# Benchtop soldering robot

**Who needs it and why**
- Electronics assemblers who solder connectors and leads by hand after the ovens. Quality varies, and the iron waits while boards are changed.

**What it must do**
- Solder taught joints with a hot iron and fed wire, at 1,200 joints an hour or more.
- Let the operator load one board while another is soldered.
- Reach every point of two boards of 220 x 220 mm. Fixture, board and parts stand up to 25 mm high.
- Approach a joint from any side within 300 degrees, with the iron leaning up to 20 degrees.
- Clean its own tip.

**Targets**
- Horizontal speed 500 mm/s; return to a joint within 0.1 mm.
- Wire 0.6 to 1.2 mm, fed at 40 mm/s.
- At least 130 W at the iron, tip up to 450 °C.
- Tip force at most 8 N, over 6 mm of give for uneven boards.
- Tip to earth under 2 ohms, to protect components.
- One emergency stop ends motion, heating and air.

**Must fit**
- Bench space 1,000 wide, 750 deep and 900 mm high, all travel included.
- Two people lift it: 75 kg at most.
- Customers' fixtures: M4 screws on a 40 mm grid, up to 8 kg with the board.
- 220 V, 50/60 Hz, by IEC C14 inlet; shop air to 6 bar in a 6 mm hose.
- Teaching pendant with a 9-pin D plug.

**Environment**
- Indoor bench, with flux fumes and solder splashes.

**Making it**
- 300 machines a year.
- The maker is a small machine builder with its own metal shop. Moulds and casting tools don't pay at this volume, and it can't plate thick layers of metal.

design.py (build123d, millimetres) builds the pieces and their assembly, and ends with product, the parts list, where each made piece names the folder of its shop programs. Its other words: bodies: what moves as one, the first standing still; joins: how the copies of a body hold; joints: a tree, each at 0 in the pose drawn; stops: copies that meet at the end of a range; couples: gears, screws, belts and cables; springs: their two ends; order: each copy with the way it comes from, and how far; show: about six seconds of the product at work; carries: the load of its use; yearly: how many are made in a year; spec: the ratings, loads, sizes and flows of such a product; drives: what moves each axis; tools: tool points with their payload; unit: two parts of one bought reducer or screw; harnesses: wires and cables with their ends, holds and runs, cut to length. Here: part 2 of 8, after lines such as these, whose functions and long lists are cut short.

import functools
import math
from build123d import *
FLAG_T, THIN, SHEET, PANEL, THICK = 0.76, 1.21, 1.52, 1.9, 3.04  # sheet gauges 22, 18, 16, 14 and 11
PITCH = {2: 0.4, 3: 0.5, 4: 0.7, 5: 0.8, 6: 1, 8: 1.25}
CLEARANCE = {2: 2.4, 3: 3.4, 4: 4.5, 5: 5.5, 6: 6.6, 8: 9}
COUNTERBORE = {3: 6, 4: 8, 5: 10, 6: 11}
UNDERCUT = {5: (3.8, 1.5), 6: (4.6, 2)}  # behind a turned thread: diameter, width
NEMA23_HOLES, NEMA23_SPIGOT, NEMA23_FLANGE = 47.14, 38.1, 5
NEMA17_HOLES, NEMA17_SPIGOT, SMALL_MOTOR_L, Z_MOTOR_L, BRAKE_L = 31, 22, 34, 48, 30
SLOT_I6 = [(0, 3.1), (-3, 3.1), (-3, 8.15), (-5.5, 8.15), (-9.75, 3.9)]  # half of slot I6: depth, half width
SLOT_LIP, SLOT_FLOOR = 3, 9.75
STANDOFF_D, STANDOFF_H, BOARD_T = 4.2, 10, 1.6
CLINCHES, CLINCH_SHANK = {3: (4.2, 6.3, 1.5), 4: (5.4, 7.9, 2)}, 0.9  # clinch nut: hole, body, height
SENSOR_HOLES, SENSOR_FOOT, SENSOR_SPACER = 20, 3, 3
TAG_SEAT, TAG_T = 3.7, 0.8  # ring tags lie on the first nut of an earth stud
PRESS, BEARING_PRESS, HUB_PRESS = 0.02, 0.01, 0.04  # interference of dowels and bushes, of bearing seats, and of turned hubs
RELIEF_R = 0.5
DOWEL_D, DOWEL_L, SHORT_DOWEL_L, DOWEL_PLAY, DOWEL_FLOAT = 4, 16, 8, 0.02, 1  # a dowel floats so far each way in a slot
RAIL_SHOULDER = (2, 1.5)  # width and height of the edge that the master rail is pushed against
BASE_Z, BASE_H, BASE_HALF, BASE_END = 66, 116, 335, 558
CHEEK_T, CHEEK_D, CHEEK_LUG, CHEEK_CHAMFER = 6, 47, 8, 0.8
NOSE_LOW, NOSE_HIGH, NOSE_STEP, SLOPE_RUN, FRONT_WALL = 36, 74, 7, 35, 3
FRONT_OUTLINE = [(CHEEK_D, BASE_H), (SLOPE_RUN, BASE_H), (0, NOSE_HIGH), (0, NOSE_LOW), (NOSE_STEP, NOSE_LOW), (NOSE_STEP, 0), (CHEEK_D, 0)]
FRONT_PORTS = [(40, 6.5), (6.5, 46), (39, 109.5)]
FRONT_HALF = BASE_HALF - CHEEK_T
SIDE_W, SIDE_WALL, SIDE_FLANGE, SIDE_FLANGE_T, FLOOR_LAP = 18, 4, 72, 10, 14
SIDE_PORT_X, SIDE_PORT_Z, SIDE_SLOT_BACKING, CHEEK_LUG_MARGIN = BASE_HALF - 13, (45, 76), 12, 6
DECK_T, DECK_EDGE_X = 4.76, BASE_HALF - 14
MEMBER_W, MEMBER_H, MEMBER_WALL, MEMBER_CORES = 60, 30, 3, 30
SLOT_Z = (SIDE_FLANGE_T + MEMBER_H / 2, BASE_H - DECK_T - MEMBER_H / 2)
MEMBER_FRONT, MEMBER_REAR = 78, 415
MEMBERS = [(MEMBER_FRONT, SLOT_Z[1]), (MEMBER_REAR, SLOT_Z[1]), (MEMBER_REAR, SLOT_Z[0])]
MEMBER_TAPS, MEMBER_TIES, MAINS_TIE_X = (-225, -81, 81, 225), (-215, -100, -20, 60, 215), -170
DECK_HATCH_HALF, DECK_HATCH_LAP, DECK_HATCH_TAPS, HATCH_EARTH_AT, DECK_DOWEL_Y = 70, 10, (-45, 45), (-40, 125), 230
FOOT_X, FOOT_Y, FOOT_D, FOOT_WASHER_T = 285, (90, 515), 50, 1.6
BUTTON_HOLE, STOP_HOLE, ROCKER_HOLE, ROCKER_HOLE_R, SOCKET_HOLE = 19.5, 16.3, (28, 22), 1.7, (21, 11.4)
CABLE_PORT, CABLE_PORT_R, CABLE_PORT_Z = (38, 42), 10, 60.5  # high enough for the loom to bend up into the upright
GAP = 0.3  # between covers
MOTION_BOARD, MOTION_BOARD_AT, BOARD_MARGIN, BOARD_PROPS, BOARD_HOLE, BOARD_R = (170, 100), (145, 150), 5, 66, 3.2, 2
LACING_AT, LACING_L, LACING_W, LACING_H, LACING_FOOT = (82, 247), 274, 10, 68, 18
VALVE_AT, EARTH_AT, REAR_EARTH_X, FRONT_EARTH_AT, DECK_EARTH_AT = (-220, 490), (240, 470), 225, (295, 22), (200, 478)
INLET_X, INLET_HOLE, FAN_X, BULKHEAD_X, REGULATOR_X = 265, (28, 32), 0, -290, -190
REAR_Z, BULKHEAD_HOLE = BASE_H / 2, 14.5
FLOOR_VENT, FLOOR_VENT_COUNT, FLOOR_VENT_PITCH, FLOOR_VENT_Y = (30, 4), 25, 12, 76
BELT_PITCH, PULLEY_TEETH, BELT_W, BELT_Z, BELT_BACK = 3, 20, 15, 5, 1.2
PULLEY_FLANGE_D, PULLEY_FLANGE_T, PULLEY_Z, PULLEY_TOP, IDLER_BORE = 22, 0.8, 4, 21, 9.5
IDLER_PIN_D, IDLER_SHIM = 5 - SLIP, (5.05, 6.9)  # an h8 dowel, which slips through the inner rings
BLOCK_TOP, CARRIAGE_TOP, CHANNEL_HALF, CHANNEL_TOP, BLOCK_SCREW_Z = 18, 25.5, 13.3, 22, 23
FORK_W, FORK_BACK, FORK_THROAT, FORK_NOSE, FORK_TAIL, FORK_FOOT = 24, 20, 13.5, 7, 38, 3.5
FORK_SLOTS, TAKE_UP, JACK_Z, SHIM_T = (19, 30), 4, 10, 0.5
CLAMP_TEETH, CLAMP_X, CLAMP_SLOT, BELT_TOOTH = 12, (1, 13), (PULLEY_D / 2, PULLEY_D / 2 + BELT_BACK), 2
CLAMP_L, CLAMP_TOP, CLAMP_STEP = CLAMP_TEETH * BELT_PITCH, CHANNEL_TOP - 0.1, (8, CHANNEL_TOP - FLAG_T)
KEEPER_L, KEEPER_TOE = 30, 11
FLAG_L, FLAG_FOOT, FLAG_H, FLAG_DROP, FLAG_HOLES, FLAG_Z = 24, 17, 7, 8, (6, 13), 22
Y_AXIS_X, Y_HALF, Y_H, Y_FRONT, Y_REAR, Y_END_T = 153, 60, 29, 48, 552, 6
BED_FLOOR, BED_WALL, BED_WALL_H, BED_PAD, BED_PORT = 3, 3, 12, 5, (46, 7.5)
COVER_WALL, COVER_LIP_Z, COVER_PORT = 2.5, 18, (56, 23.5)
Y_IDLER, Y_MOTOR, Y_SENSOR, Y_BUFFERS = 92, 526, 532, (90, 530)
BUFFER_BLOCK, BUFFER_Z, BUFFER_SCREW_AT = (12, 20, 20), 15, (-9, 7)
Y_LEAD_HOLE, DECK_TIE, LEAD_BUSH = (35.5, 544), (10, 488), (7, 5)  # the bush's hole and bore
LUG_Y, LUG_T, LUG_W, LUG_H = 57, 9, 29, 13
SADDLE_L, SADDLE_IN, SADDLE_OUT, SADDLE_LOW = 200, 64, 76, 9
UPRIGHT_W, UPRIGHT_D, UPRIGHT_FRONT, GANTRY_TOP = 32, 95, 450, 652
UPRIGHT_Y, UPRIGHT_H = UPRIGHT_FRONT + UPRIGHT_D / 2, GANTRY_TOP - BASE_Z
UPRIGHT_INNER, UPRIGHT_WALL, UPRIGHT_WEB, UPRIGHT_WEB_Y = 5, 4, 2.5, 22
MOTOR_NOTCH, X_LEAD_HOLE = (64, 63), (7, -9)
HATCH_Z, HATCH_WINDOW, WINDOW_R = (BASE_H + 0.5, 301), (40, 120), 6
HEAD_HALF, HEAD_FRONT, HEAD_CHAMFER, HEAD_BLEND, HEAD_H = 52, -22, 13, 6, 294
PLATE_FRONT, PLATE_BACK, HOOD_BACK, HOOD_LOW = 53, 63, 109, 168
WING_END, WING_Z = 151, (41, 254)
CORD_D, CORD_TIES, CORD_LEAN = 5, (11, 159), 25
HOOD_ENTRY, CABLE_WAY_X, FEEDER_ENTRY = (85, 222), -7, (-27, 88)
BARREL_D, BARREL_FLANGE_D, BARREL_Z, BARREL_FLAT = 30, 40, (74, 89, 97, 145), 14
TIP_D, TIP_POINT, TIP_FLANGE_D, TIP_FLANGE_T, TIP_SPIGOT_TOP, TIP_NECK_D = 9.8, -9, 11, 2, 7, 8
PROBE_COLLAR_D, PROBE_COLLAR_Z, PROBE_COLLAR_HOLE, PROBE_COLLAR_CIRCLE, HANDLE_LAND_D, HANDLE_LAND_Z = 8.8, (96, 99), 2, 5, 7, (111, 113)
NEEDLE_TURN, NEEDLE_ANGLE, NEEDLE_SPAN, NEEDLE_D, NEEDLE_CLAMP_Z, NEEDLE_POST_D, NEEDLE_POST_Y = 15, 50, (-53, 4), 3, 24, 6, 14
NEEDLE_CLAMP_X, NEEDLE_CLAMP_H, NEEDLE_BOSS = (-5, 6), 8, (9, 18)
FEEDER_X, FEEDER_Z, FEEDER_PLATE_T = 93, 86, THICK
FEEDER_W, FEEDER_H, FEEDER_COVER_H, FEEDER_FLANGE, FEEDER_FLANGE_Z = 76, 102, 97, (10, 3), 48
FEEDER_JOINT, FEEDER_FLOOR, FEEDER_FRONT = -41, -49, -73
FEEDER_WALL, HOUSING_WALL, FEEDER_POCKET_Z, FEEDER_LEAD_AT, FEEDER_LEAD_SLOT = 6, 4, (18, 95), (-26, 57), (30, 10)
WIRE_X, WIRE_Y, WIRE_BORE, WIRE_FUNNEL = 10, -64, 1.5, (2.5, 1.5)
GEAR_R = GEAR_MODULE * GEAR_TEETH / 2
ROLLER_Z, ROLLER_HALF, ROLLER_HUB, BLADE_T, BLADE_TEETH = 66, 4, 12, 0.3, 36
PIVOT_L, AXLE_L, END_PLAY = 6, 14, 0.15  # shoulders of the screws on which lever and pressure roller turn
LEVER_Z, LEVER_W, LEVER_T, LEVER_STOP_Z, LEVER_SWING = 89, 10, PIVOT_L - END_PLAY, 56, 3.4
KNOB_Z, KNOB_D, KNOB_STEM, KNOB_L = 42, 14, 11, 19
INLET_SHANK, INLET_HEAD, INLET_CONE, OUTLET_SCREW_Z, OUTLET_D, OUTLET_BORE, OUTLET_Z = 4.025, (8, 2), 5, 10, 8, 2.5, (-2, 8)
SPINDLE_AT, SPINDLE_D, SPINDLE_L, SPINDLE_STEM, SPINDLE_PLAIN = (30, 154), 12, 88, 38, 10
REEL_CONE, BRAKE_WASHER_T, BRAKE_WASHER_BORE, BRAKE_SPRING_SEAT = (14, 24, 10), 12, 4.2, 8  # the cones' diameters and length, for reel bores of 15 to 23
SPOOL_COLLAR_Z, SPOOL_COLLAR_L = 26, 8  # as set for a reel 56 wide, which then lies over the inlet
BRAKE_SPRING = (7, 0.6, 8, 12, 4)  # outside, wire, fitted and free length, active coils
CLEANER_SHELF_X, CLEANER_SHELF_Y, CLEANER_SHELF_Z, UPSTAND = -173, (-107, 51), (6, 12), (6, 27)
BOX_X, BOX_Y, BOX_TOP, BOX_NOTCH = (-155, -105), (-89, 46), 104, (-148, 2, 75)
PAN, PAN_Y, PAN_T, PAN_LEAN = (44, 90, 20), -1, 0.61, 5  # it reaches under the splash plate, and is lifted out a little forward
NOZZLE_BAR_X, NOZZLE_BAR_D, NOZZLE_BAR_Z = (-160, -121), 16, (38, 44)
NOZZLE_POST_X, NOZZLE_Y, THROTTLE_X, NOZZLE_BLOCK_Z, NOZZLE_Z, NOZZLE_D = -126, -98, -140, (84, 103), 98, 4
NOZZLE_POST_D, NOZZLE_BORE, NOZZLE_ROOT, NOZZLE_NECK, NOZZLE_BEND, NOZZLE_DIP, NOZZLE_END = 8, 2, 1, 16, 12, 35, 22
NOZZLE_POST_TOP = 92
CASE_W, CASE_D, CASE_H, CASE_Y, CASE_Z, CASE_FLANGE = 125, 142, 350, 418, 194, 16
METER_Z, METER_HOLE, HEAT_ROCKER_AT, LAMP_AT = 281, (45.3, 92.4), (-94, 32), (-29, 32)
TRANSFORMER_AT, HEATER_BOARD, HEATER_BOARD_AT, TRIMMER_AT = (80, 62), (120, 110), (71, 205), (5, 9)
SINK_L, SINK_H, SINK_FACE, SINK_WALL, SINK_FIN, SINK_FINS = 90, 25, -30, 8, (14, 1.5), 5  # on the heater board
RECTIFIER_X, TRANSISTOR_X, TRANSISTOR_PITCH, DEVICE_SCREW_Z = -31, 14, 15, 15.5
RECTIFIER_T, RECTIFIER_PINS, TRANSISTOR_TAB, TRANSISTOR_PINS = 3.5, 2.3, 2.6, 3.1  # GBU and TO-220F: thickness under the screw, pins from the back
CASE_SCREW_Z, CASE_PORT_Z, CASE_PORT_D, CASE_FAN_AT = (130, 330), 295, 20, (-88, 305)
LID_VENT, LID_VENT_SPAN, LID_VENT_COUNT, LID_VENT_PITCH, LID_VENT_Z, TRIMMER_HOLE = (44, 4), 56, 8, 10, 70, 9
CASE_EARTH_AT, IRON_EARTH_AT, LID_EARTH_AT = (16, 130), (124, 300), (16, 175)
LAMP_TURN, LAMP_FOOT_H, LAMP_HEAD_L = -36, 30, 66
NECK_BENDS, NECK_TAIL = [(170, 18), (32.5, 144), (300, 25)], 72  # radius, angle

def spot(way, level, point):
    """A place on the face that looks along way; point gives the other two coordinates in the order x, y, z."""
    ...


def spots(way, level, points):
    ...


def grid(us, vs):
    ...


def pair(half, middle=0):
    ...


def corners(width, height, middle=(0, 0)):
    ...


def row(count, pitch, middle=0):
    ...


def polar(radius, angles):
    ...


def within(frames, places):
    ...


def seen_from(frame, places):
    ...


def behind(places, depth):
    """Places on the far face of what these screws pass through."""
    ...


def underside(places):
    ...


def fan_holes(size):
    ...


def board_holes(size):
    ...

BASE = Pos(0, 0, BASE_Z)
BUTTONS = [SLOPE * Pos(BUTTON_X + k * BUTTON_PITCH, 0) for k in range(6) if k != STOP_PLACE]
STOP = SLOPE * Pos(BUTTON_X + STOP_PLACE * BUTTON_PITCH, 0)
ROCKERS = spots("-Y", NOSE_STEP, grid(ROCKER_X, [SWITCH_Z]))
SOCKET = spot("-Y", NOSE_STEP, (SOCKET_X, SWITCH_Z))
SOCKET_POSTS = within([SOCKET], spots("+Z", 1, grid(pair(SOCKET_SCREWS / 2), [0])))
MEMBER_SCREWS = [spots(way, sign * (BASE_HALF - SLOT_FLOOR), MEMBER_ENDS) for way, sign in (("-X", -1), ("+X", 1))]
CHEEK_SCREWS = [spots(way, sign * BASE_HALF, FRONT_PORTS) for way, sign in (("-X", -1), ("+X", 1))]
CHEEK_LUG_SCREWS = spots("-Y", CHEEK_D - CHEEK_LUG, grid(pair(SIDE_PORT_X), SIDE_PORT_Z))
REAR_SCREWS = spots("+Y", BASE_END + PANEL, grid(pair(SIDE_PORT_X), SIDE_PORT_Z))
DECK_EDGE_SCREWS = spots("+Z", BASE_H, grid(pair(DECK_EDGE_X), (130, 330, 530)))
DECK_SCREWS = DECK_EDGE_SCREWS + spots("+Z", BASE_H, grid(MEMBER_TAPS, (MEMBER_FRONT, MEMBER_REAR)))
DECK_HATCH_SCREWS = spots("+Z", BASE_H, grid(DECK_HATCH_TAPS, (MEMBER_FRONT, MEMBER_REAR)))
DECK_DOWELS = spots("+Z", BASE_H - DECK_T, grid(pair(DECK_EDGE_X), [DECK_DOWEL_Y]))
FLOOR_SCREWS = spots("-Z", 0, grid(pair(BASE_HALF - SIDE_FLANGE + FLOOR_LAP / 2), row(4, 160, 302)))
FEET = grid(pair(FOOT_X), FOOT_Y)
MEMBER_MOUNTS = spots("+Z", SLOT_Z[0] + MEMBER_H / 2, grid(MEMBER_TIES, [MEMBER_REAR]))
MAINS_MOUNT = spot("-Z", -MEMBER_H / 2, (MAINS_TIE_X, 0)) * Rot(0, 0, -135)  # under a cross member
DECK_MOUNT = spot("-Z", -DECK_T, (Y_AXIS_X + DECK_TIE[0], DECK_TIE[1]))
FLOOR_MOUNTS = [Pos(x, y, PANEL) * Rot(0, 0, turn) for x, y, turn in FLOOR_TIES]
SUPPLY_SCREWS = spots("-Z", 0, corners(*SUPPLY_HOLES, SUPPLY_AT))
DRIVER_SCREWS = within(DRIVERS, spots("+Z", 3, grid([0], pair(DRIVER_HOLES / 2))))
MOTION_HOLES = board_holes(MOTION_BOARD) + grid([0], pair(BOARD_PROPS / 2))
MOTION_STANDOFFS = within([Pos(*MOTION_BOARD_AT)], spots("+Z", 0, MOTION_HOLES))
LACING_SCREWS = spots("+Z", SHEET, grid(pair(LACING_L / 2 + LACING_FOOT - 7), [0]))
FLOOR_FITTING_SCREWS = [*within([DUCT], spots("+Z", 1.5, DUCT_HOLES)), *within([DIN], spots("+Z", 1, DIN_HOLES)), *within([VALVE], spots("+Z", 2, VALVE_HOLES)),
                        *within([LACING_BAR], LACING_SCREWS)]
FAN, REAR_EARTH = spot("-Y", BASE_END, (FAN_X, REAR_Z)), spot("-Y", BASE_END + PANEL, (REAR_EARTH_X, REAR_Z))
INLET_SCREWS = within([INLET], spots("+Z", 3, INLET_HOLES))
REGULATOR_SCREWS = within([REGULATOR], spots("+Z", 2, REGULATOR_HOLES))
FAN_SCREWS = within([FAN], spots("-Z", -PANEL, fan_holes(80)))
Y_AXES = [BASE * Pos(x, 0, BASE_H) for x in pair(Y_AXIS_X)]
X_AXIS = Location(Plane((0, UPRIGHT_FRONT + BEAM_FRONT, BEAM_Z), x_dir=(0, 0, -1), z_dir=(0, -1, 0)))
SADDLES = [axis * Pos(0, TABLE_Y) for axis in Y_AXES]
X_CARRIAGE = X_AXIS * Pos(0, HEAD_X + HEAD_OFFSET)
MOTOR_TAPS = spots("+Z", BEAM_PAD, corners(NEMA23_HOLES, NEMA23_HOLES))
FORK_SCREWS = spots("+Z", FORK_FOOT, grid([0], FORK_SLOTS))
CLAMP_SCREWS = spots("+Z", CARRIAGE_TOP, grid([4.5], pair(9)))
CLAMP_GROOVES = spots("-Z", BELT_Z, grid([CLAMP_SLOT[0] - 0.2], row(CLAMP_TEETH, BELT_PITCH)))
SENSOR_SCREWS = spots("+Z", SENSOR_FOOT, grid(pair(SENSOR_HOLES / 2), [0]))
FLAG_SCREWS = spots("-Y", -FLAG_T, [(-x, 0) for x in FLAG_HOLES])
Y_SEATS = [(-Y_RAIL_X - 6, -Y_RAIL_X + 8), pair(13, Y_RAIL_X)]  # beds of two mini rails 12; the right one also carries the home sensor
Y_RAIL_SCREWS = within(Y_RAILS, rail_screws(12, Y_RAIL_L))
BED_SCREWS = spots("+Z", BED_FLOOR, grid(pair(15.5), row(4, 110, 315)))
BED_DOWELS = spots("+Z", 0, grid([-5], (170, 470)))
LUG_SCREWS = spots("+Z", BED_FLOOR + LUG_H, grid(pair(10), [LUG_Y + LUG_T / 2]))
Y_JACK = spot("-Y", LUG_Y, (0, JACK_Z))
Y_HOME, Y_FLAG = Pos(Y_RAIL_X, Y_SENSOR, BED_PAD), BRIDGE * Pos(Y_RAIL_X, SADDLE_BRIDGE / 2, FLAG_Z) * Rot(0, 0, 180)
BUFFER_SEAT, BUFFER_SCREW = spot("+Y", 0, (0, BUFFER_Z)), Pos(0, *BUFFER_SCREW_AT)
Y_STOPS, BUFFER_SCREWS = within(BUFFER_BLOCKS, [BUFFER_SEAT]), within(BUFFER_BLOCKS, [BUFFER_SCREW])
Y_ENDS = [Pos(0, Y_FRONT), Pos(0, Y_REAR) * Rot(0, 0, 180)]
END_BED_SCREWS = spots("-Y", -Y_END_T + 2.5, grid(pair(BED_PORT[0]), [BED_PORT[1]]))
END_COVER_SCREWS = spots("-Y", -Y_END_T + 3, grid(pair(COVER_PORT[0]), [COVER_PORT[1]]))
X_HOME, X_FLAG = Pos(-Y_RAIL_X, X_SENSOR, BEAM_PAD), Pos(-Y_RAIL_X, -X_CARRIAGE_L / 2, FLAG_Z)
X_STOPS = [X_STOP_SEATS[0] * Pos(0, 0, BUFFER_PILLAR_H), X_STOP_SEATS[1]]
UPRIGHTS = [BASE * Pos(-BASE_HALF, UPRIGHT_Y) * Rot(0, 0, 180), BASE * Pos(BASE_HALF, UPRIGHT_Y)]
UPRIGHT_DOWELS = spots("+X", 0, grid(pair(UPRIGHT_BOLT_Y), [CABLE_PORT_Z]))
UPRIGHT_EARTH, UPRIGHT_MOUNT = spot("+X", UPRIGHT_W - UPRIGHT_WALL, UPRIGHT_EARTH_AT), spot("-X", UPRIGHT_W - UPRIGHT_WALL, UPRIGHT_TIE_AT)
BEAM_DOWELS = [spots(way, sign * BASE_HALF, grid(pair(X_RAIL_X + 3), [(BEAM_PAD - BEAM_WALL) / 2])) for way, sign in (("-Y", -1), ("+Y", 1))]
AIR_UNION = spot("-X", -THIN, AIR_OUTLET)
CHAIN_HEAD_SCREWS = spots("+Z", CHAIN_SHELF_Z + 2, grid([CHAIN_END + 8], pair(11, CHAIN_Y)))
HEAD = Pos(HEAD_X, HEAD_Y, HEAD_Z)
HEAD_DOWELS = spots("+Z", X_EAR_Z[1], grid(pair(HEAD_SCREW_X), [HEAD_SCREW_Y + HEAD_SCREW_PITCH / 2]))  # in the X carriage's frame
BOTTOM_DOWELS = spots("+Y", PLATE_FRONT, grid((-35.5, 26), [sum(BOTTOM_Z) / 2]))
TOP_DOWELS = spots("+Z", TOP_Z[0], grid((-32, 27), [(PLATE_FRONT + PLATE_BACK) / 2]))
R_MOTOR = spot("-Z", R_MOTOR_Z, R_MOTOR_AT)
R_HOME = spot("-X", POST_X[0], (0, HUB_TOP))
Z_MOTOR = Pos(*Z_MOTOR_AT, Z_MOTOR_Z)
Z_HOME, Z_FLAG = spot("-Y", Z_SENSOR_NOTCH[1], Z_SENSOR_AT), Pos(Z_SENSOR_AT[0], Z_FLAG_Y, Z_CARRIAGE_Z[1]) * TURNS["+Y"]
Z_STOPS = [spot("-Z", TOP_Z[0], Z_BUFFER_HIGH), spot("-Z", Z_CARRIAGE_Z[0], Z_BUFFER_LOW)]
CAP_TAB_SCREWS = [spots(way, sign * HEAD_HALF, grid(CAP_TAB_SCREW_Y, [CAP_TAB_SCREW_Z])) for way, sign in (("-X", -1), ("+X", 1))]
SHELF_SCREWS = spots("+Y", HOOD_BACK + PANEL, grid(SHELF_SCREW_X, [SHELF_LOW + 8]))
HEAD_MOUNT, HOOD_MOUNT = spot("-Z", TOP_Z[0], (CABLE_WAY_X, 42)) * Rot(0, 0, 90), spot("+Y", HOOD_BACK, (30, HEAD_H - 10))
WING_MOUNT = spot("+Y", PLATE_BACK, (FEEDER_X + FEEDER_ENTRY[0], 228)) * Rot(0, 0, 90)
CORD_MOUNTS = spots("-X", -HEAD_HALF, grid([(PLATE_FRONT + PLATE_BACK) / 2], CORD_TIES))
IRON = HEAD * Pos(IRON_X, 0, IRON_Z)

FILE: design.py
PROBE_COLLAR_HOLES = polar(PROBE_COLLAR_CIRCLE / 2, (180, 0, 90))
NEEDLE_SIDE = IRON * Rot(0, 0, NEEDLE_TURN)
NEEDLE_CLAMP_Y = (NEEDLE_CLAMP_Z - TIP_POINT) * math.tan(math.radians(NEEDLE_ANGLE))
NEEDLE = Pos(0, NEEDLE_CLAMP_Y, NEEDLE_CLAMP_Z) * Rot(-NEEDLE_ANGLE, 0, 0) * Pos(0, 0, NEEDLE_BOSS[1] / 2)  # on the clamp's boss; it aims at the tip's point
NEEDLE_SCREW = spot("+X", NEEDLE_CLAMP_X[1], (NEEDLE_POST_Y, NEEDLE_CLAMP_Z))
NEEDLE_THUMB_SCREW = NEEDLE * spot("-Y", -NEEDLE_D / 2, (0, -4))  # at its tip
IRON_PINS = [*polar(2.5, (120, 60)), (0, 0), *polar(2.5, (180, 240, 300, 0))]
NEEDLE_POST = Rot(0, 0, NEEDLE_TURN) * Pos(0, NEEDLE_POST_Y, BARREL_Z[0])  # at its screw's head

# Feeder. A roller's z runs forward from the plane of the wire.
FEEDER = HEAD * Pos(FEEDER_X, PLATE_FRONT - FEEDER_PLATE_T, FEEDER_Z)
FEEDER_PLATE_SCREWS = spots("-Y", PLATE_FRONT - FEEDER_PLATE_T, grid((HEAD_HALF + 8, WING_END - 8), (WING_Z[0] + 6, WING_Z[1] - 10)))
FEEDER_TIE_SCREWS = spots("+Y", FEEDER_PLATE_T, [*grid(pair(28), [9]), *grid((-14, 27), [92])])
FEEDER_FLANGE_SCREWS = spots("-Y", -FEEDER_FLANGE[1], grid([(FEEDER_W + FEEDER_FLANGE[0]) / 2], row(3, 18, 74)))
FEEDER_COVER_SCREWS = spots("-Y", FEEDER_FRONT - PANEL, grid(pair((FEEDER_W - FEEDER_WALL) / 2), [50]))
FEED_MOTOR = spot("-Y", FEEDER_JOINT, (WIRE_X - GEAR_R, ROLLER_Z))
FEED_MOTOR_SCREWS = spots("-Y", FEEDER_FLOOR, corners(NEMA17_HOLES, NEMA17_HOLES, (WIRE_X - GEAR_R, ROLLER_Z)))
DRIVE_ROLLER, PRESSURE_ROLLER = spots("-Y", WIRE_Y, grid(pair(GEAR_R, WIRE_X), [ROLLER_Z]))
ROLLER_SET_SCREW = spot("+X", ROLLER_HUB / 2, (0, -11))
LEVER_PIVOT = spot("-Y", FEEDER_FLOOR, (WIRE_X + GEAR_R, LEVER_Z))
LEVER = LEVER_PIVOT * Pos(0, 0, END_PLAY / 2)
LEVER_STOP = spot("-Y", FEEDER_FLOOR, (WIRE_X + GEAR_R + 1, LEVER_STOP_Z))
LEVER_SPRING_SEAT = spot("+X", WIRE_X + GEAR_R + LEVER_W / 2 - 2, (FEEDER_FLOOR - 3, KNOB_Z))
KNOB_SEAT = spot("+X", FEEDER_W / 2, (FEEDER_FLOOR - 3, KNOB_Z))
WIRE_SENSORS = spots("-Y", FEEDER_FLOOR, grid([WIRE_X], (88, 26)))
FEEDER_LEAD = spot("-Y", FEEDER_FLOOR, FEEDER_LEAD_AT)
WIRE_SENSOR_SCREWS = spots("+Z", 4, grid((-33, -18), [0]))
OUTLET = spot("-Z", OUTLET_Z[0], (WIRE_X, WIRE_Y))
OUTLET_SCREW = spot("+X", WIRE_X + OUTLET_D / 2, (WIRE_Y, OUTLET_SCREW_Z))  # at its tip
COLLAR_SCREW = spot("-Y", -REEL_CONE[1] / 2, (0, SPOOL_COLLAR_L / 2))
SPINDLE, FEEDER_GROMMET = spot("-Y", 0, SPINDLE_AT), spot("+Y", FEEDER_PLATE_T, FEEDER_ENTRY)
SPOOL_NUT = SPINDLE * Pos(0, 0, SPINDLE_L + BRAKE_SPRING_SEAT + BRAKE_SPRING[2])

# Cleaner
CLEANER = SADDLES[0]
CLEANER_SHELF_SCREWS = spots("-X", -SADDLE_OUT - UPSTAND[0], grid((-60, 41), [21]))
BOX_SCREWS = spots("+Z", CLEANER_SHELF_Z[1] + SHEET, grid(pair(12, sum(BOX_X) / 2), [PAN_Y - PAN[1] / 2 - 4]))  # their heads hold the pan to the rear wall
SPLASH_SCREWS = spots("-Y", BOX_Y[1] - SHEET - THIN, grid(pair(7, sum(BOX_X) / 2), [83]) + [(sum(BOX_X) / 2, 76)])
NOZZLE_BAR_SCREWS = spots("+Y", BOX_Y[0] + SHEET, grid((-149, -132), [sum(NOZZLE_BAR_Z) / 2]))
NOZZLE = CLEANER * Pos(NOZZLE_POST_X, NOZZLE_Y, NOZZLE_Z)
NOZZLE_POST_SCREW = spot("-Z", NOZZLE_BAR_Z[0], (NOZZLE_POST_X, NOZZLE_Y))
NOZZLE_SCREW = spot("+Y", NOZZLE_BAR_D / 2, (0, (NOZZLE_BLOCK_Z[0] + NOZZLE_POST_TOP) / 2 - NOZZLE_Z))
NOZZLE_MOUTH = NOZZLE * Pos(0, NOZZLE_NECK, -NOZZLE_BEND) * Rot(-NOZZLE_DIP, 0, 0) * Pos(0, NOZZLE_END, NOZZLE_BEND)
THROTTLE = CLEANER * Pos(THROTTLE_X, NOZZLE_Y, NOZZLE_BAR_Z[0]) * Rot(0, 0, -20)
BOX_MOUNT = spot("-X", BOX_X[0], (-66, 24)) * Rot(0, 0, 90)  # in front of the pan, and of the upright at full travel
AIR_ELBOW = NOZZLE * spot("-Y", -NOZZLE_BAR_D / 2, (0, 0)) * Rot(0, 0, -12)

# Temperature controller
CASE = Pos(-BASE_HALF - UPRIGHT_W, CASE_Y, CASE_Z)
CASE_SCREWS = spots("-X", -SHEET, grid(pair(31, UPRIGHT_Y - CASE_Y), CASE_SCREW_Z))
CASE_PORT = spot("-X", -SHEET, (UPRIGHT_Y - CASE_Y, CASE_PORT_Z))
LID_HOLES = corners(CASE_W - 50, CASE_D - 19, (-CASE_W / 2, CASE_D / 2))
LID_SCREWS = [spots("-Z", 0, LID_HOLES), spots("+Z", CASE_H, LID_HOLES)]
LID_VENTS = grid(pair(LID_VENT_SPAN / 2, CASE_D / 2), row(LID_VENT_COUNT, LID_VENT_PITCH, LID_VENT_Z))
METER = spot("-Y", 0, (-CASE_W / 2, METER_Z))
HEAT_ROCKER = spot("-Y", 0, HEAT_ROCKER_AT) * Rot(0, 0, 90)
HEATER_HOLES = board_holes(HEATER_BOARD)
HEATER_STANDOFFS = within([spot("-X", 0, HEATER_BOARD_AT)], spots("+Z", 0, HEATER_HOLES))
HEATER_FACE = CASE * spot("-X", -STANDOFF_H - BOARD_T, HEATER_BOARD_AT)
RECTIFIER, TRANSISTORS = Pos(RECTIFIER_X, SINK_FACE), [Pos(x, SINK_FACE) for x in row(4, TRANSISTOR_PITCH, TRANSISTOR_X)]
RECTIFIER_LEGS, TRANSISTOR_LEGS = grid(row(4, 5.08), [RECTIFIER_PINS]), grid(row(3, 2.54), [TRANSISTOR_PINS])
DEVICE_WASHERS = [place * spot("+Y", t, (0, DEVICE_SCREW_Z)) for place, t in [(RECTIFIER, RECTIFIER_T), *grid(TRANSISTORS, [TRANSISTOR_TAB])]]
SINK_HOLES = grid(pair(SINK_L / 2 - 4), [SINK_FACE - SINK_WALL / 2])
SINK_SCREWS = spots("-Z", -BOARD_T, SINK_HOLES)
TRANSFORMER_STUD, CASE_EARTH, IRON_EARTH = spots("-X", 0, [TRANSFORMER_AT, CASE_EARTH_AT, IRON_EARTH_AT])
LID_EARTH = spot("+X", -CASE_W, LID_EARTH_AT)
CASE_FAN = spot("-Y", CASE_D - SHEET, CASE_FAN_AT)
CASE_FAN_SCREWS = within([CASE_FAN], spots("-Z", -SHEET, fan_holes(60)))
LAMP = Pos(*LAMP_AT, CASE_H) * Rot(0, 0, LAMP_TURN)
LAMP_HEAD = math.prod([Pos(r, 0) * Rot(0, angle, 0) * Pos(-r, 0) for r, angle in NECK_BENDS], start=Pos(0, 0, LAMP_FOOT_H)) * Pos(0, 0, NECK_TAIL)
LAMP_BUTTON = spot("-X", -6, (0, 27))

# Parts that several modules share
SWITCHES = [*within([BASE], ROCKERS), CASE * HEAT_ROCKER]
HOME_SENSORS = [*within(Y_AXES, [Y_HOME]), X_AXIS * X_HOME * Pos(0, 0, SENSOR_SPACER), HEAD * Z_HOME, HEAD * R_HOME]
HOME_FLAGS = [*within(SADDLES, [Y_FLAG]), X_CARRIAGE * X_FLAG, HEAD * Z_FLAG]
BUFFERS = within([X_AXIS], X_STOPS) + within([HEAD], Z_STOPS)
DOWELS = within([X_AXIS], BEAM_DOWELS[0] + BEAM_DOWELS[1]) + within([X_CARRIAGE], HEAD_DOWELS) + within([HEAD], BOTTOM_DOWELS + TOP_DOWELS)
SHORT_DOWELS = within(UPRIGHTS, UPRIGHT_DOWELS) + within(Y_AXES, BED_DOWELS) + within([BASE], DECK_DOWELS)  # they keep X square to both Y axes
LEAD_BUSHES = [*within(Y_AXES, [Pos(*Y_LEAD_HOLE, BED_PAD)]), X_AXIS * X_HOME * Pos(*X_LEAD_HOLE)]
STANDOFFS = within([CASE], HEATER_STANDOFFS) + within([BASE], MOTION_STANDOFFS)
EARTH_STUDS = {"floor": BASE * Pos(*EARTH_AT), "rear": BASE * REAR_EARTH, "case": CASE * CASE_EARTH, "iron": CASE * IRON_EARTH, "lid": CASE * LID_EARTH,
               "front": BASE * Pos(*FRONT_EARTH_AT), "deck": BASE * spot("-Z", BASE_H, DECK_EARTH_AT), "upright": UPRIGHTS[0] * UPRIGHT_EARTH,
               "hatch": BASE * spot("-Z", BASE_H, HATCH_EARTH_AT)}
EARTH_FACES = {name: stud * Pos(0, 0, wall) for (name, stud), wall in zip(EARTH_STUDS.items(), (PANEL, PANEL, SHEET, SHEET, SHEET, FRONT_WALL, DECK_T, UPRIGHT_WALL, DECK_T))}
EARTH_WASHERS = [face * Pos(0, 0, z) for name, face in EARTH_FACES.items() for z in (0, TAG_SEAT + TAG_T * (2 if name == "iron" else 1))]
SHEET_NUTS = {  # a sheet's frame, and in it the places of its clinch nuts by thread
    "Floor": (BASE, {3: underside(FLOOR_MOUNTS), 4: underside(DRIVER_SCREWS + FLOOR_FITTING_SCREWS)}),
    "Rear panel": (BASE * Pos(0, BASE_END), {4: seen_from(Pos(0, BASE_END), behind(REGULATOR_SCREWS, 2 + PANEL))}),
    "Hood": (HEAD, {3: behind(SHELF_SCREWS, PANEL + SHEET) + behind([HOOD_MOUNT], SHEET)}),
    "Chain shelf": (HEAD, {4: seen_from(HEAD, behind(CHAIN_HEAD_SCREWS, 2 + PANEL))}),
    "Cleaner back": (CLEANER, {3: behind([BOX_MOUNT], SHEET)}),
    "Cleaner wall": (CLEANER, {3: behind(SPLASH_SCREWS, THIN + SHEET)}),
    "Controller case": (CASE, {3: behind(LID_SCREWS[0] + LID_SCREWS[1], 2 * SHEET)}),
    "Head cap": (HEAD, {3: behind(CAP_TAB_SCREWS[0] + CAP_TAB_SCREWS[1], 2 * SHEET)}),
}
CLINCH_NUTS = {d: [(sheet, frame * place) for sheet, (frame, nuts) in SHEET_NUTS.items() for place in nuts.get(d, [])] for d in CLINCHES}
Z_CASE, R_CASE, FEED_CASE = HEAD * Z_MOTOR * Rot(0, 0, -90), HEAD * R_MOTOR * Rot(0, 0, 180), FEEDER * FEED_MOTOR
TIE_MOUNTS = {"head": HEAD * HEAD_MOUNT, "hood back": HEAD * HOOD_MOUNT, "wing": HEAD * WING_MOUNT,
              "cord low": HEAD * CORD_MOUNTS[0] * Rot(0, 0, CORD_LEAN), "cord high": HEAD * CORD_MOUNTS[1], "box": CLEANER * BOX_MOUNT,
              **{f"member {k + 1}": BASE * place for k, place in enumerate(MEMBER_MOUNTS)}, **{f"floor {k + 1}": BASE * place for k, place in enumerate(FLOOR_MOUNTS)},
              "deck": BASE * Pos(0, 0, BASE_H) * DECK_MOUNT, "mains": BASE * Pos(0, *MEMBERS[1]) * MAINS_MOUNT, "upright": UPRIGHTS[0] * UPRIGHT_MOUNT}
AIR_ELBOWS = [AIR_ELBOW, UPRIGHTS[0] * AIR_UNION * Pos(0, 0, 3), UPRIGHTS[0] * AIR_UNION * spot("-Z", -9, (0, 0)) * Rot(0, 0, -90)]


# ---- Features
ABOVE, BELOW = (Align.CENTER, Align.CENTER, Align.MIN), (Align.CENTER, Align.CENTER, Align.MAX)
CUT = Mode.SUBTRACT


def plane_y(y):
    """Sketch plane (x, z) at y; it looks forward."""
    return Plane.XZ.offset(-y)


def patch(us, vs, radius=0, mode=Mode.ADD):
    """A rectangle of the sketch between two values each way."""
    size = abs(us[1] - us[0]), abs(vs[1] - vs[0])
    with Locations((sum(us) / 2, sum(vs) / 2)):
        if radius:
            RectangleRounded(*size, radius, mode=mode)
        else:
            Rectangle(*size, mode=mode)


def discs(points, d, mode=Mode.ADD):
    with Locations(*points):
        Circle(d / 2, mode=mode)


def screw_ports(points, thread, boss):
    """Bosses of an extrusion, with bores at the tap's core size."""
    discs(points, boss)
    discs(points, thread - PITCH[thread], CUT)


def block(xs, ys, zs, mode=Mode.ADD):
    with Locations((sum(xs) / 2, sum(ys) / 2, sum(zs) / 2)):
        Box(abs(xs[1] - xs[0]), abs(ys[1] - ys[0]), abs(zs[1] - zs[0]), mode=mode)


def turned(profile, mode=Mode.ADD):
    """Revolves a closed profile of (diameter, z) about z."""
    with BuildSketch(Plane.XZ) as section:
        Polygon(*[(d / 2, z) for d, z in profile], align=None)
    revolve(section.sketch, Axis.Z, mode=mode)


def stepped(start, steps, mode=Mode.ADD):
    """A shaft or bore on z from start, through steps of (diameter, z at which it ends)."""
    levels = [start, *(z for _, z in steps)]
    turned([(0, start), *((d, z) for k, (d, _) in enumerate(steps) for z in levels[k:k + 2]), (0, levels[-1])], mode)


def stud(thread, shoulder, tip):
    """A turned thread on z, with its undercut at the shoulder."""
    neck, width = UNDERCUT[thread]
    stepped(shoulder, [(neck, shoulder + math.copysign(width, tip - shoulder)), (thread, tip)])


def grinding_relief(d, shoulder):
    """A round groove under a shoulder, in which the wheel runs out."""
    with Locations((0, 0, shoulder - RELIEF_R)):
        Torus(d / 2, RELIEF_R, mode=CUT)


def hexagon(flats, zs, mode=Mode.ADD):
    with BuildSketch(Plane.XY.offset(zs[0])) as section:
        RegularPolygon(flats / 2, 6, major_radius=False)
    extrude(section.sketch, zs[1] - zs[0], mode=mode)


def spanner_flats(across, zs):
    for side in (-1, 1):
        block((side * across / 2, side * across), pair(across), zs, CUT)


def drill(places, d, depth, start=0):
    """Holes down from each place, beginning start below it. Through threads are drawn so, at their major diameter."""
    with Locations(*within(places, [Pos(0, 0, -start)])):
        Cylinder(d / 2, depth, align=BELOW, mode=CUT)


def clear(places, thread, depth):
    drill(places, CLEARANCE[thread], depth)


def counterbore(places, thread, depth, sink):
    clear(places, thread, depth)
    drill(places, COUNTERBORE[thread], sink, -sink)


def countersink(places, thread, depth):
    clear(places, thread, depth)
    with Locations(*places):
        Cone(thread / 2, 1.12 * thread, 0.62 * thread, align=BELOW, mode=CUT)


def tap(places, thread, depth, start=0):
    """Blind threads, drilled three pitches deeper."""
    drill(places, thread, depth, start)
    drill(places, thread - PITCH[thread], depth + 3 * PITCH[thread], start)


def clinch_holes(sheet, t):
    for thread, places in SHEET_NUTS[sheet][1].items():
        drill(places, CLINCHES[thread][0], t)


def dowel_seat(places):
    """Blind holes under the joint face, reamed tight for half of a dowel."""
    drill(places, DOWEL_D - PRESS, DOWEL_L / 2 + 3)


def dowel_hole(places, t):
    """Holes through the piece that lies on the joint face, reamed to slip over the dowels."""
    drill(places, DOWEL_D + DOWEL_PLAY, t, -t)


def dowel_slot(places, t):
    """A hole for the first of two dowels that stand far apart, and for the second a slot that points at it and takes up their pitch's error"""
    first, second = places
    dowel_hole([first], t)
    with BuildSketch(Plane(second.position, x_dir=first.position - second.position, z_dir=second.z_axis.direction)) as slot:
        SlotCenterToCenter(2 * DOWEL_FLOAT, DOWEL_D + DOWEL_PLAY)
    extrude(slot.sketch, t, mode=CUT)


def fan_grille(size):
    """Slots over the circle of a fan's blades."""
    with BuildSketch() as grille:
        for x in row(size // 10 + 1, 8):
            with Locations((x, 0)):
                SlotOverall(round(2 * math.sqrt((size / 2 - 2) ** 2 - x ** 2)), 4.5, rotation=90)
    return grille.sketch


def round_off(sketch, points, radius):
    """Rounds the sketch's corners that lie nearest these points."""
    fillet([sketch.vertices().sort_by_distance((*p, 0))[0] for p in points], radius)


def inset(points, by):
    """The open line that runs parallel to points, on their left."""
    line = [Vector(*p) for p in points]
    normals = [Vector(a.Y - b.Y, b.X - a.X).normalized() for a, b in zip(line, line[1:])]
    moved = [p + (m + n) * (by / (1 + m.dot(n))) for p, m, n in zip(line, [normals[0], *normals], [*normals, normals[-1]])]
    return [(p.X, p.Y) for p in moved]


def folded(plane, outside, t, bend=None):
    """Section of a sheet whose outside turns left at each point; the inner radius is one thickness unless bend gives it."""
    inside, bend = inset(outside, t), bend or t
    with BuildSketch(plane) as section:
        Polygon(*outside, *reversed(inside), align=None)
        for line, radius in ((inside, bend), (outside, bend + t)):
            round_off(section, line[1:-1], radius)
    return section.sketch


# ---- Base
def side_rail():
    outer, inner = BASE_HALF, BASE_HALF - SIDE_W
    with BuildPart() as part:
        with BuildSketch(plane_y(BASE_END)):
            patch((inner, outer), (0, BASE_H))
            patch((outer - SIDE_FLANGE, inner), (0, SIDE_FLANGE_T))
            patch((inner, FRONT_HALF), (BASE_H - DECK_T, BASE_H), mode=CUT)  # seat of the deck
            patch((outer - SIDE_FLANGE, outer - SIDE_FLANGE + FLOOR_LAP), (0, PANEL), mode=CUT)  # seat of the floor
            for hollow in ((SIDE_WALL, SLOT_Z[0] - SIDE_SLOT_BACKING), (SLOT_Z[0] + SIDE_SLOT_BACKING, SLOT_Z[1] - SIDE_SLOT_BACKING)):
                patch((inner + SIDE_WALL, outer - SIDE_WALL), hollow, 1, CUT)
            with Locations(*grid([outer], SLOT_Z)):  # slot I6
                Polygon(*SLOT_I6, *[(x, -z) for x, z in reversed(SLOT_I6)], align=None, mode=CUT)
            screw_ports(grid([SIDE_PORT_X], SIDE_PORT_Z), 4, 9)
        extrude(amount=BASE_END - CHEEK_D)
        counterbore(MEMBER_SCREWS[1], 6, SIDE_W - SLOT_FLOOR, SLOT_FLOOR)
        drill(CHEEK_LUG_SCREWS[2:], 4, 12, CHEEK_LUG)
        drill(REAR_SCREWS[2:], 4, 12, PANEL)
        tap(DECK_EDGE_SCREWS[3:], 4, 9, DECK_T)
        dowel_seat(DECK_DOWELS[1:] + seen_from(BASE, within(UPRIGHTS[1:], UPRIGHT_DOWELS)))
        drill(FLOOR_SCREWS[4:], 4, SIDE_FLANGE_T)
        drill(spots("-Z", 0, FEET[2:]), 8, SIDE_FLANGE_T)
    return part.part


def make_right_side_rail():
    with BuildPart() as part:
        add(side_rail())
        with BuildSketch(Plane.YZ.offset(BASE_HALF)), Locations((UPRIGHT_Y, CABLE_PORT_Z)):
            RectangleRounded(*CABLE_PORT, CABLE_PORT_R)
        extrude(amount=-SIDE_W, mode=CUT)
    return part.part


def make_left_side_rail():
    with BuildPart() as part:
        mirror(make_right_side_rail(), Plane.YZ)
    return part.part


def make_cross_member():
    half, cores = BASE_HALF - SIDE_W, grid(pair(MEMBER_CORES / 2), [0])
    with BuildPart() as part:
        with BuildSketch(Plane.YZ):
            RectangleRounded(MEMBER_W, MEMBER_H, 1)
            RectangleRounded(MEMBER_W - 2 * MEMBER_WALL, MEMBER_H - 2 * MEMBER_WALL, 1, mode=CUT)
            with Locations(*cores):
                Rectangle(MEMBER_WALL, MEMBER_H)
            patch(pair(6), (MEMBER_H / 2 - 2 * MEMBER_WALL, MEMBER_H / 2))  # rib for the deck's screws
            screw_ports(cores, 6, 11)
        extrude(amount=half, both=True)
        drill(spots("-X", -half, cores) + spots("+X", half, cores), 6, 16)
        drill(spots("+Z", MEMBER_H / 2, grid(MEMBER_TAPS + DECK_HATCH_TAPS, [0])), 4, 2 * MEMBER_WALL)
        drill(spots("+Z", MEMBER_H / 2, grid(MEMBER_TIES, [0])), 3, 2 * MEMBER_WALL)
        drill([MAINS_MOUNT], 3, MEMBER_WALL)
    return part.part


def d_shell(width, height):
    """Outline of a D socket's shell."""
    with BuildSketch() as outline:
        Trapezoid(width, height, 80, rotation=180)
        fillet(outline.vertices(), 2)
    return outline.sketch

def make_front_rail():
    with BuildPart() as part:
        with BuildSketch(Plane.YZ) as section:
            Polygon(*FRONT_OUTLINE, *reversed(inset(FRONT_OUTLINE, FRONT_WALL)), align=None)
            round_off(section, FRONT_OUTLINE[1:-1], 1)
            screw_ports(FRONT_PORTS, 4, 9)
        extrude(amount=FRONT_HALF, both=True)
        drill(CHEEK_SCREWS[0] + CHEEK_SCREWS[1], 4, 13, CHEEK_T)
        drill(BUTTONS, BUTTON_HOLE, FRONT_WALL)
        drill([STOP], STOP_HOLE, FRONT_WALL)  # 16 hole
        with BuildSketch(*ROCKERS):
            RectangleRounded(*ROCKER_HOLE, ROCKER_HOLE_R)
        extrude(amount=-FRONT_WALL, mode=CUT)
        extrude(SOCKET * d_shell(*SOCKET_HOLE), -FRONT_WALL, mode=CUT)  # D-sub, shell size E
        drill(SOCKET_POSTS, 3, FRONT_WALL, 1)
        drill([Pos(*FRONT_EARTH_AT, FRONT_WALL)], 4, FRONT_WALL)
    return part.part


def make_right_cheek():
    with BuildPart() as part:
        with BuildSketch(Plane.YZ.offset(FRONT_HALF)) as outline:
            Polygon(*FRONT_OUTLINE, align=None)
            round_off(outline, [(NOSE_STEP, NOSE_LOW)], 3)  # the cutter's radius
        extrude(amount=CHEEK_T)
        chamfer(part.faces().sort_by(Axis.X)[-1].edges(), CHEEK_CHAMFER)
        with BuildSketch(plane_y(CHEEK_D)):  # lug on the side rail's end
            patch((BASE_HALF - SIDE_W, FRONT_HALF), (SIDE_PORT_Z[0] - CHEEK_LUG_MARGIN, SIDE_PORT_Z[1] + CHEEK_LUG_MARGIN))
        extrude(amount=CHEEK_LUG)
        countersink(CHEEK_SCREWS[1], 4, CHEEK_T)
        clear(CHEEK_LUG_SCREWS[2:], 4, CHEEK_LUG)
    return part.part


def make_left_cheek():
    with BuildPart() as part:
        mirror(make_right_cheek(), Plane.YZ)
    return part.part


def deck_opening(gap=0, mode=Mode.ADD):
    """It lies between the Y beds, over the terminals, the stop relay and the motion board's fuse"""
    patch(pair(DECK_HATCH_HALF - gap), (MEMBER_FRONT - DECK_HATCH_LAP + gap, MEMBER_REAR + DECK_HATCH_LAP - gap), WINDOW_R - gap, mode)


def make_deck_hatch():
    with BuildPart() as part:
        with BuildSketch(Plane.XY.offset(BASE_H)):
            deck_opening(GAP)
        extrude(amount=-DECK_T)
        countersink(DECK_HATCH_SCREWS, 4, DECK_T)
        drill([Pos(0, MEMBER_FRONT, BASE_H)], 4, DECK_T)  # one of its screws lifts it here
        drill([Pos(*HATCH_EARTH_AT, BASE_H)], 4, DECK_T)  # earth stud
    return part.part


def make_deck():
    axes = [Pos(x, 0) for x in pair(Y_AXIS_X)]
    motors = within(axes, [Pos(0, Y_MOTOR)])
    with BuildPart() as part:
        with BuildSketch():
            patch(pair(FRONT_HALF - GAP), (CHEEK_D + GAP, BASE_END - GAP))
            deck_opening(mode=CUT)
        extrude(amount=-DECK_T)
        dowel_slot(seen_from(Pos(0, 0, BASE_H), DECK_DOWELS), DECK_T)
        dowel_seat(within(axes, BED_DOWELS))
        countersink(seen_from(Pos(0, 0, BASE_H), DECK_SCREWS), 4, DECK_T)
        drill(motors, NEMA23_SPIGOT + 0.2, DECK_T)  # NEMA 23 mount
        drill(within(axes, [Pos(*Y_LEAD_HOLE)]), LEAD_BUSH[0] + 3, DECK_T)
        drill([DECK_MOUNT], 3, DECK_T)
        drill([Pos(*DECK_EARTH_AT)], 4, DECK_T)
        drill(within(motors, MOTOR_TAPS) + within(axes, BED_SCREWS + LUG_SCREWS + BUFFER_SCREWS + within([Pos(0, Y_IDLER)], FORK_SCREWS)), 4, Y_H)
    return part.part


def make_floor():
    with BuildPart() as part:
        with BuildSketch():
            patch(pair(BASE_HALF - SIDE_FLANGE + FLOOR_LAP - GAP), (CHEEK_D + GAP, BASE_END - GAP), 2)
            with Locations(*grid(row(FLOOR_VENT_COUNT, FLOOR_VENT_PITCH), [FLOOR_VENT_Y])):  # air inlet
                SlotOverall(*FLOOR_VENT, rotation=90, mode=CUT)
            discs(FEET, FOOT_D + 2, CUT)  # it drops out past the feet
            discs([EARTH_AT], 4, CUT)
            discs(MOTION_STANDOFFS, STANDOFF_D, CUT)
        extrude(amount=PANEL)
        clear(FLOOR_SCREWS + SUPPLY_SCREWS, 4, PANEL)
        clinch_holes("Floor", PANEL)
    return part.part


def make_lacing_bar():
    """Carries the step leads over the power wires"""
    half, toe = LACING_L / 2, LACING_L / 2 + LACING_FOOT
    upper = [(toe, SHEET), (half, SHEET), (half, LACING_H), (-half, LACING_H), (-half, SHEET), (-toe, SHEET)]
    lower = inset(upper, SHEET)
    with BuildPart() as part:
        with BuildSketch(Plane.XZ) as section:
            Polygon(*upper, *reversed(lower), align=None)
            round_off(section, lower[2:4] + upper[1::3], SHEET)
            round_off(section, upper[2:4] + lower[1::3], 2 * SHEET)
        extrude(amount=LACING_W / 2, both=True)
        clear(LACING_SCREWS, 4, SHEET)
    return part.part


def make_rear_panel():
    """Its inner face lies at y = 0"""
    at = Pos(0, BASE_END)
    with BuildPart() as part:
        with BuildSketch(plane_y(PANEL)):
            patch(pair(BASE_HALF), (0, BASE_H), 1)
            with Locations((INLET_X, REAR_Z)):  # IEC 60320 C14 inlet
                RectangleRounded(*INLET_HOLE, 2, mode=CUT)
            discs([(BULKHEAD_X, REAR_Z)], BULKHEAD_HOLE, CUT)
            discs([(REAR_EARTH_X, REAR_Z)], 4, CUT)
        extrude(amount=PANEL)
        extrude(at.inverse() * FAN * fan_grille(80), -PANEL, mode=CUT)
        clear(seen_from(at, REAR_SCREWS + FAN_SCREWS), 4, PANEL)
        clear(seen_from(at, INLET_SCREWS), 3, 6)
        clinch_holes("Rear panel", PANEL)
    return part.part


def circuit_board(size, holes):
    with BuildPart() as part:
        with BuildSketch():
            RectangleRounded(*size, BOARD_R)
            discs(holes, BOARD_HOLE, CUT)
        extrude(amount=BOARD_T)
    return part.part


def make_motion_board():
    return circuit_board(MOTION_BOARD, MOTION_HOLES)


# ---- Belt drive
def make_idler_fork():
    with BuildPart() as part:
        with BuildSketch(Plane.YZ):
            patch((-FORK_BACK, FORK_TAIL), (0, FORK_FOOT))
            patch((-FORK_BACK, FORK_NOSE), (0, CARRIAGE_TOP))
            patch((-FORK_THROAT, FORK_TAIL), (FORK_FOOT, PULLEY_TOP + SHIM_T), 3.5, CUT)
        extrude(amount=FORK_W / 2, both=True)
        with BuildSketch(), Locations(*grid([0], FORK_SLOTS)):
            SlotCenterToCenter(TAKE_UP, CLEARANCE[4], rotation=90)
        extrude(amount=FORK_FOOT, mode=CUT)
        drill([Pos(0, 0, CARRIAGE_TOP)], IDLER_PIN_D - PRESS, CARRIAGE_TOP)  # reamed for the dowel
        drill([spot("-Y", -FORK_BACK, (0, JACK_Z))], 4, FORK_BACK - FORK_THROAT)
    return part.part


def make_belt_clamp():
    """Each end of the belt lies in its slot with six teeth."""
    with BuildPart() as part:
        with BuildSketch(Plane.XZ):
            patch(CLAMP_X, (BELT_Z, CLAMP_TOP))
            patch((CLAMP_X[0], CLAMP_STEP[0]), (CLAMP_STEP[1], CLAMP_TOP), mode=CUT)  # seat of the keeper
            patch(CLAMP_SLOT, (BELT_Z, BELT_Z + BELT_W), mode=CUT)
        extrude(amount=CLAMP_L / 2, both=True)
        drill(CLAMP_GROOVES, BELT_TOOTH, BELT_W)  # for the teeth of a 3M belt
        tap(CLAMP_SCREWS, 3, 8, CARRIAGE_TOP - CLAMP_STEP[1])
    return part.part


def make_belt_keeper():
    """It slides over the clamp and shuts the slot under the belt; the clamp's screws hold it"""
    back, low = CLAMP_X[0] - 2 * FLAG_T, BELT_Z - FLAG_T - 0.1
    with BuildPart() as part:
        extrude(folded(Plane.XZ, [(CLAMP_STEP[0] - GAP, CHANNEL_TOP), (back, CHANNEL_TOP), (back, low), (KEEPER_TOE, low)], FLAG_T), KEEPER_L / 2, both=True)
        clear(CLAMP_SCREWS, 3, CARRIAGE_TOP - CLAMP_STEP[1])
    return part.part


def make_home_flag(length=FLAG_L):
    """Its foot lies on y = 0, its blade on x = 0."""
    with BuildPart() as part:
        extrude(folded(Plane.XY, [(FLAG_T / 2, -length), (FLAG_T / 2, 0), (-FLAG_FOOT, 0)], FLAG_T), FLAG_H / 2, both=True)
        with BuildSketch(Plane.YZ):
            patch((-length, -4), (-FLAG_DROP, 0))
        extrude(amount=FLAG_T / 2, both=True)
        clear(FLAG_SCREWS, 3, FLAG_T)
    return part.part


# ---- Y axes
def make_y_bed():
    with BuildPart() as part:
        with BuildSketch(plane_y(Y_REAR)):
            patch((0, Y_HALF), (0, BED_FLOOR))
            patch((Y_HALF - BED_WALL, Y_HALF), (0, BED_WALL_H))
            patch(pair(3, BED_PORT[0]), (0, BED_PORT[1]))
            screw_ports([BED_PORT], 4, 7.5)
            mirror(about=Plane.YZ)
            for seat in Y_SEATS:
                patch(seat, (0, BED_PAD))
            patch((Y_SEATS[0][0] - RAIL_SHOULDER[0], Y_SEATS[0][0]), (0, BED_PAD + RAIL_SHOULDER[1]))
        extrude(amount=Y_REAR - Y_FRONT)
        with BuildSketch():  # window that guides the idler fork
            patch(pair(FORK_W / 2 + 0.2), (Y_IDLER - FORK_BACK - TAKE_UP - 1, Y_IDLER + FORK_TAIL + TAKE_UP + 1), 3)
        extrude(amount=BED_FLOOR, mode=CUT)
        counterbore(BED_SCREWS, 4, BED_FLOOR, BED_PAD - BED_FLOOR)
        clear(LUG_SCREWS + BUFFER_SCREWS, 4, BED_FLOOR + LUG_H)
        dowel_slot(BED_DOWELS[::-1], BED_FLOOR)
        drill([Pos(0, Y_MOTOR, BED_PAD)], PULLEY_FLANGE_D + 2, BED_PAD)
        drill(Y_RAIL_SCREWS + within([Y_HOME], SENSOR_SCREWS), 3, 2 * BED_PAD)
        drill([Pos(*Y_LEAD_HOLE, BED_PAD)], LEAD_BUSH[0], BED_PAD)
        drill(within(Y_ENDS, END_BED_SCREWS), 4, 15)
    return part.part


def make_y_cover():
    with BuildPart() as part:
        with BuildSketch(plane_y(Y_REAR)) as section:
            patch(pair(Y_HALF), (COVER_LIP_Z, Y_H))
            fillet(section.vertices().group_by(Axis.Y)[-1], 1.5)
            patch(pair(Y_HALF - COVER_WALL), (COVER_LIP_Z, Y_H - COVER_WALL), mode=CUT)
            for side in (-1, 1):
                patch((side * (COVER_PORT[0] - 3.2), side * (Y_HALF - 1)), (COVER_PORT[1] - 3.2, Y_H - 1), 1)
            screw_ports(grid(pair(COVER_PORT[0]), [COVER_PORT[1]]), 3, 6)
        extrude(amount=Y_REAR - Y_FRONT)
        drill(within(Y_ENDS, END_COVER_SCREWS), 3, 13)
    return part.part


def make_y_end_plate():
    with BuildPart() as part:
        with BuildSketch(plane_y(0)) as outline:
            patch(pair(Y_HALF + 0.5), (0, Y_H))
            fillet(outline.vertices().group_by(Axis.Y)[-1], 1.5)
        extrude(amount=Y_END_T)
        counterbore(END_BED_SCREWS, 4, Y_END_T, Y_END_T)
        counterbore(END_COVER_SCREWS, 3, Y_END_T, Y_END_T)
    return part.part


def make_tension_lug():
    at = Pos(0, LUG_Y, BED_FLOOR)
    with BuildPart() as part:
        with BuildSketch():
            patch(pair(LUG_W / 2), (0, LUG_T))
        extrude(amount=LUG_H)
        clear(seen_from(at, LUG_SCREWS), 4, LUG_H)
        clear(seen_from(at, [Y_JACK]), 4, LUG_T)
    return part.part


def make_buffer_block():
    """It lies against the rail's shoulder, and holds a buffer end on to the saddle"""
    width, length, height = BUFFER_BLOCK
    with BuildPart() as part:
        with BuildSketch():
            patch(pair(width / 2), (-length, 0))
        extrude(amount=height)
        counterbore([BUFFER_SCREW], 4, height, height)
        drill([BUFFER_SEAT], 4, -BUFFER_SCREW_AT[0])
    return part.part
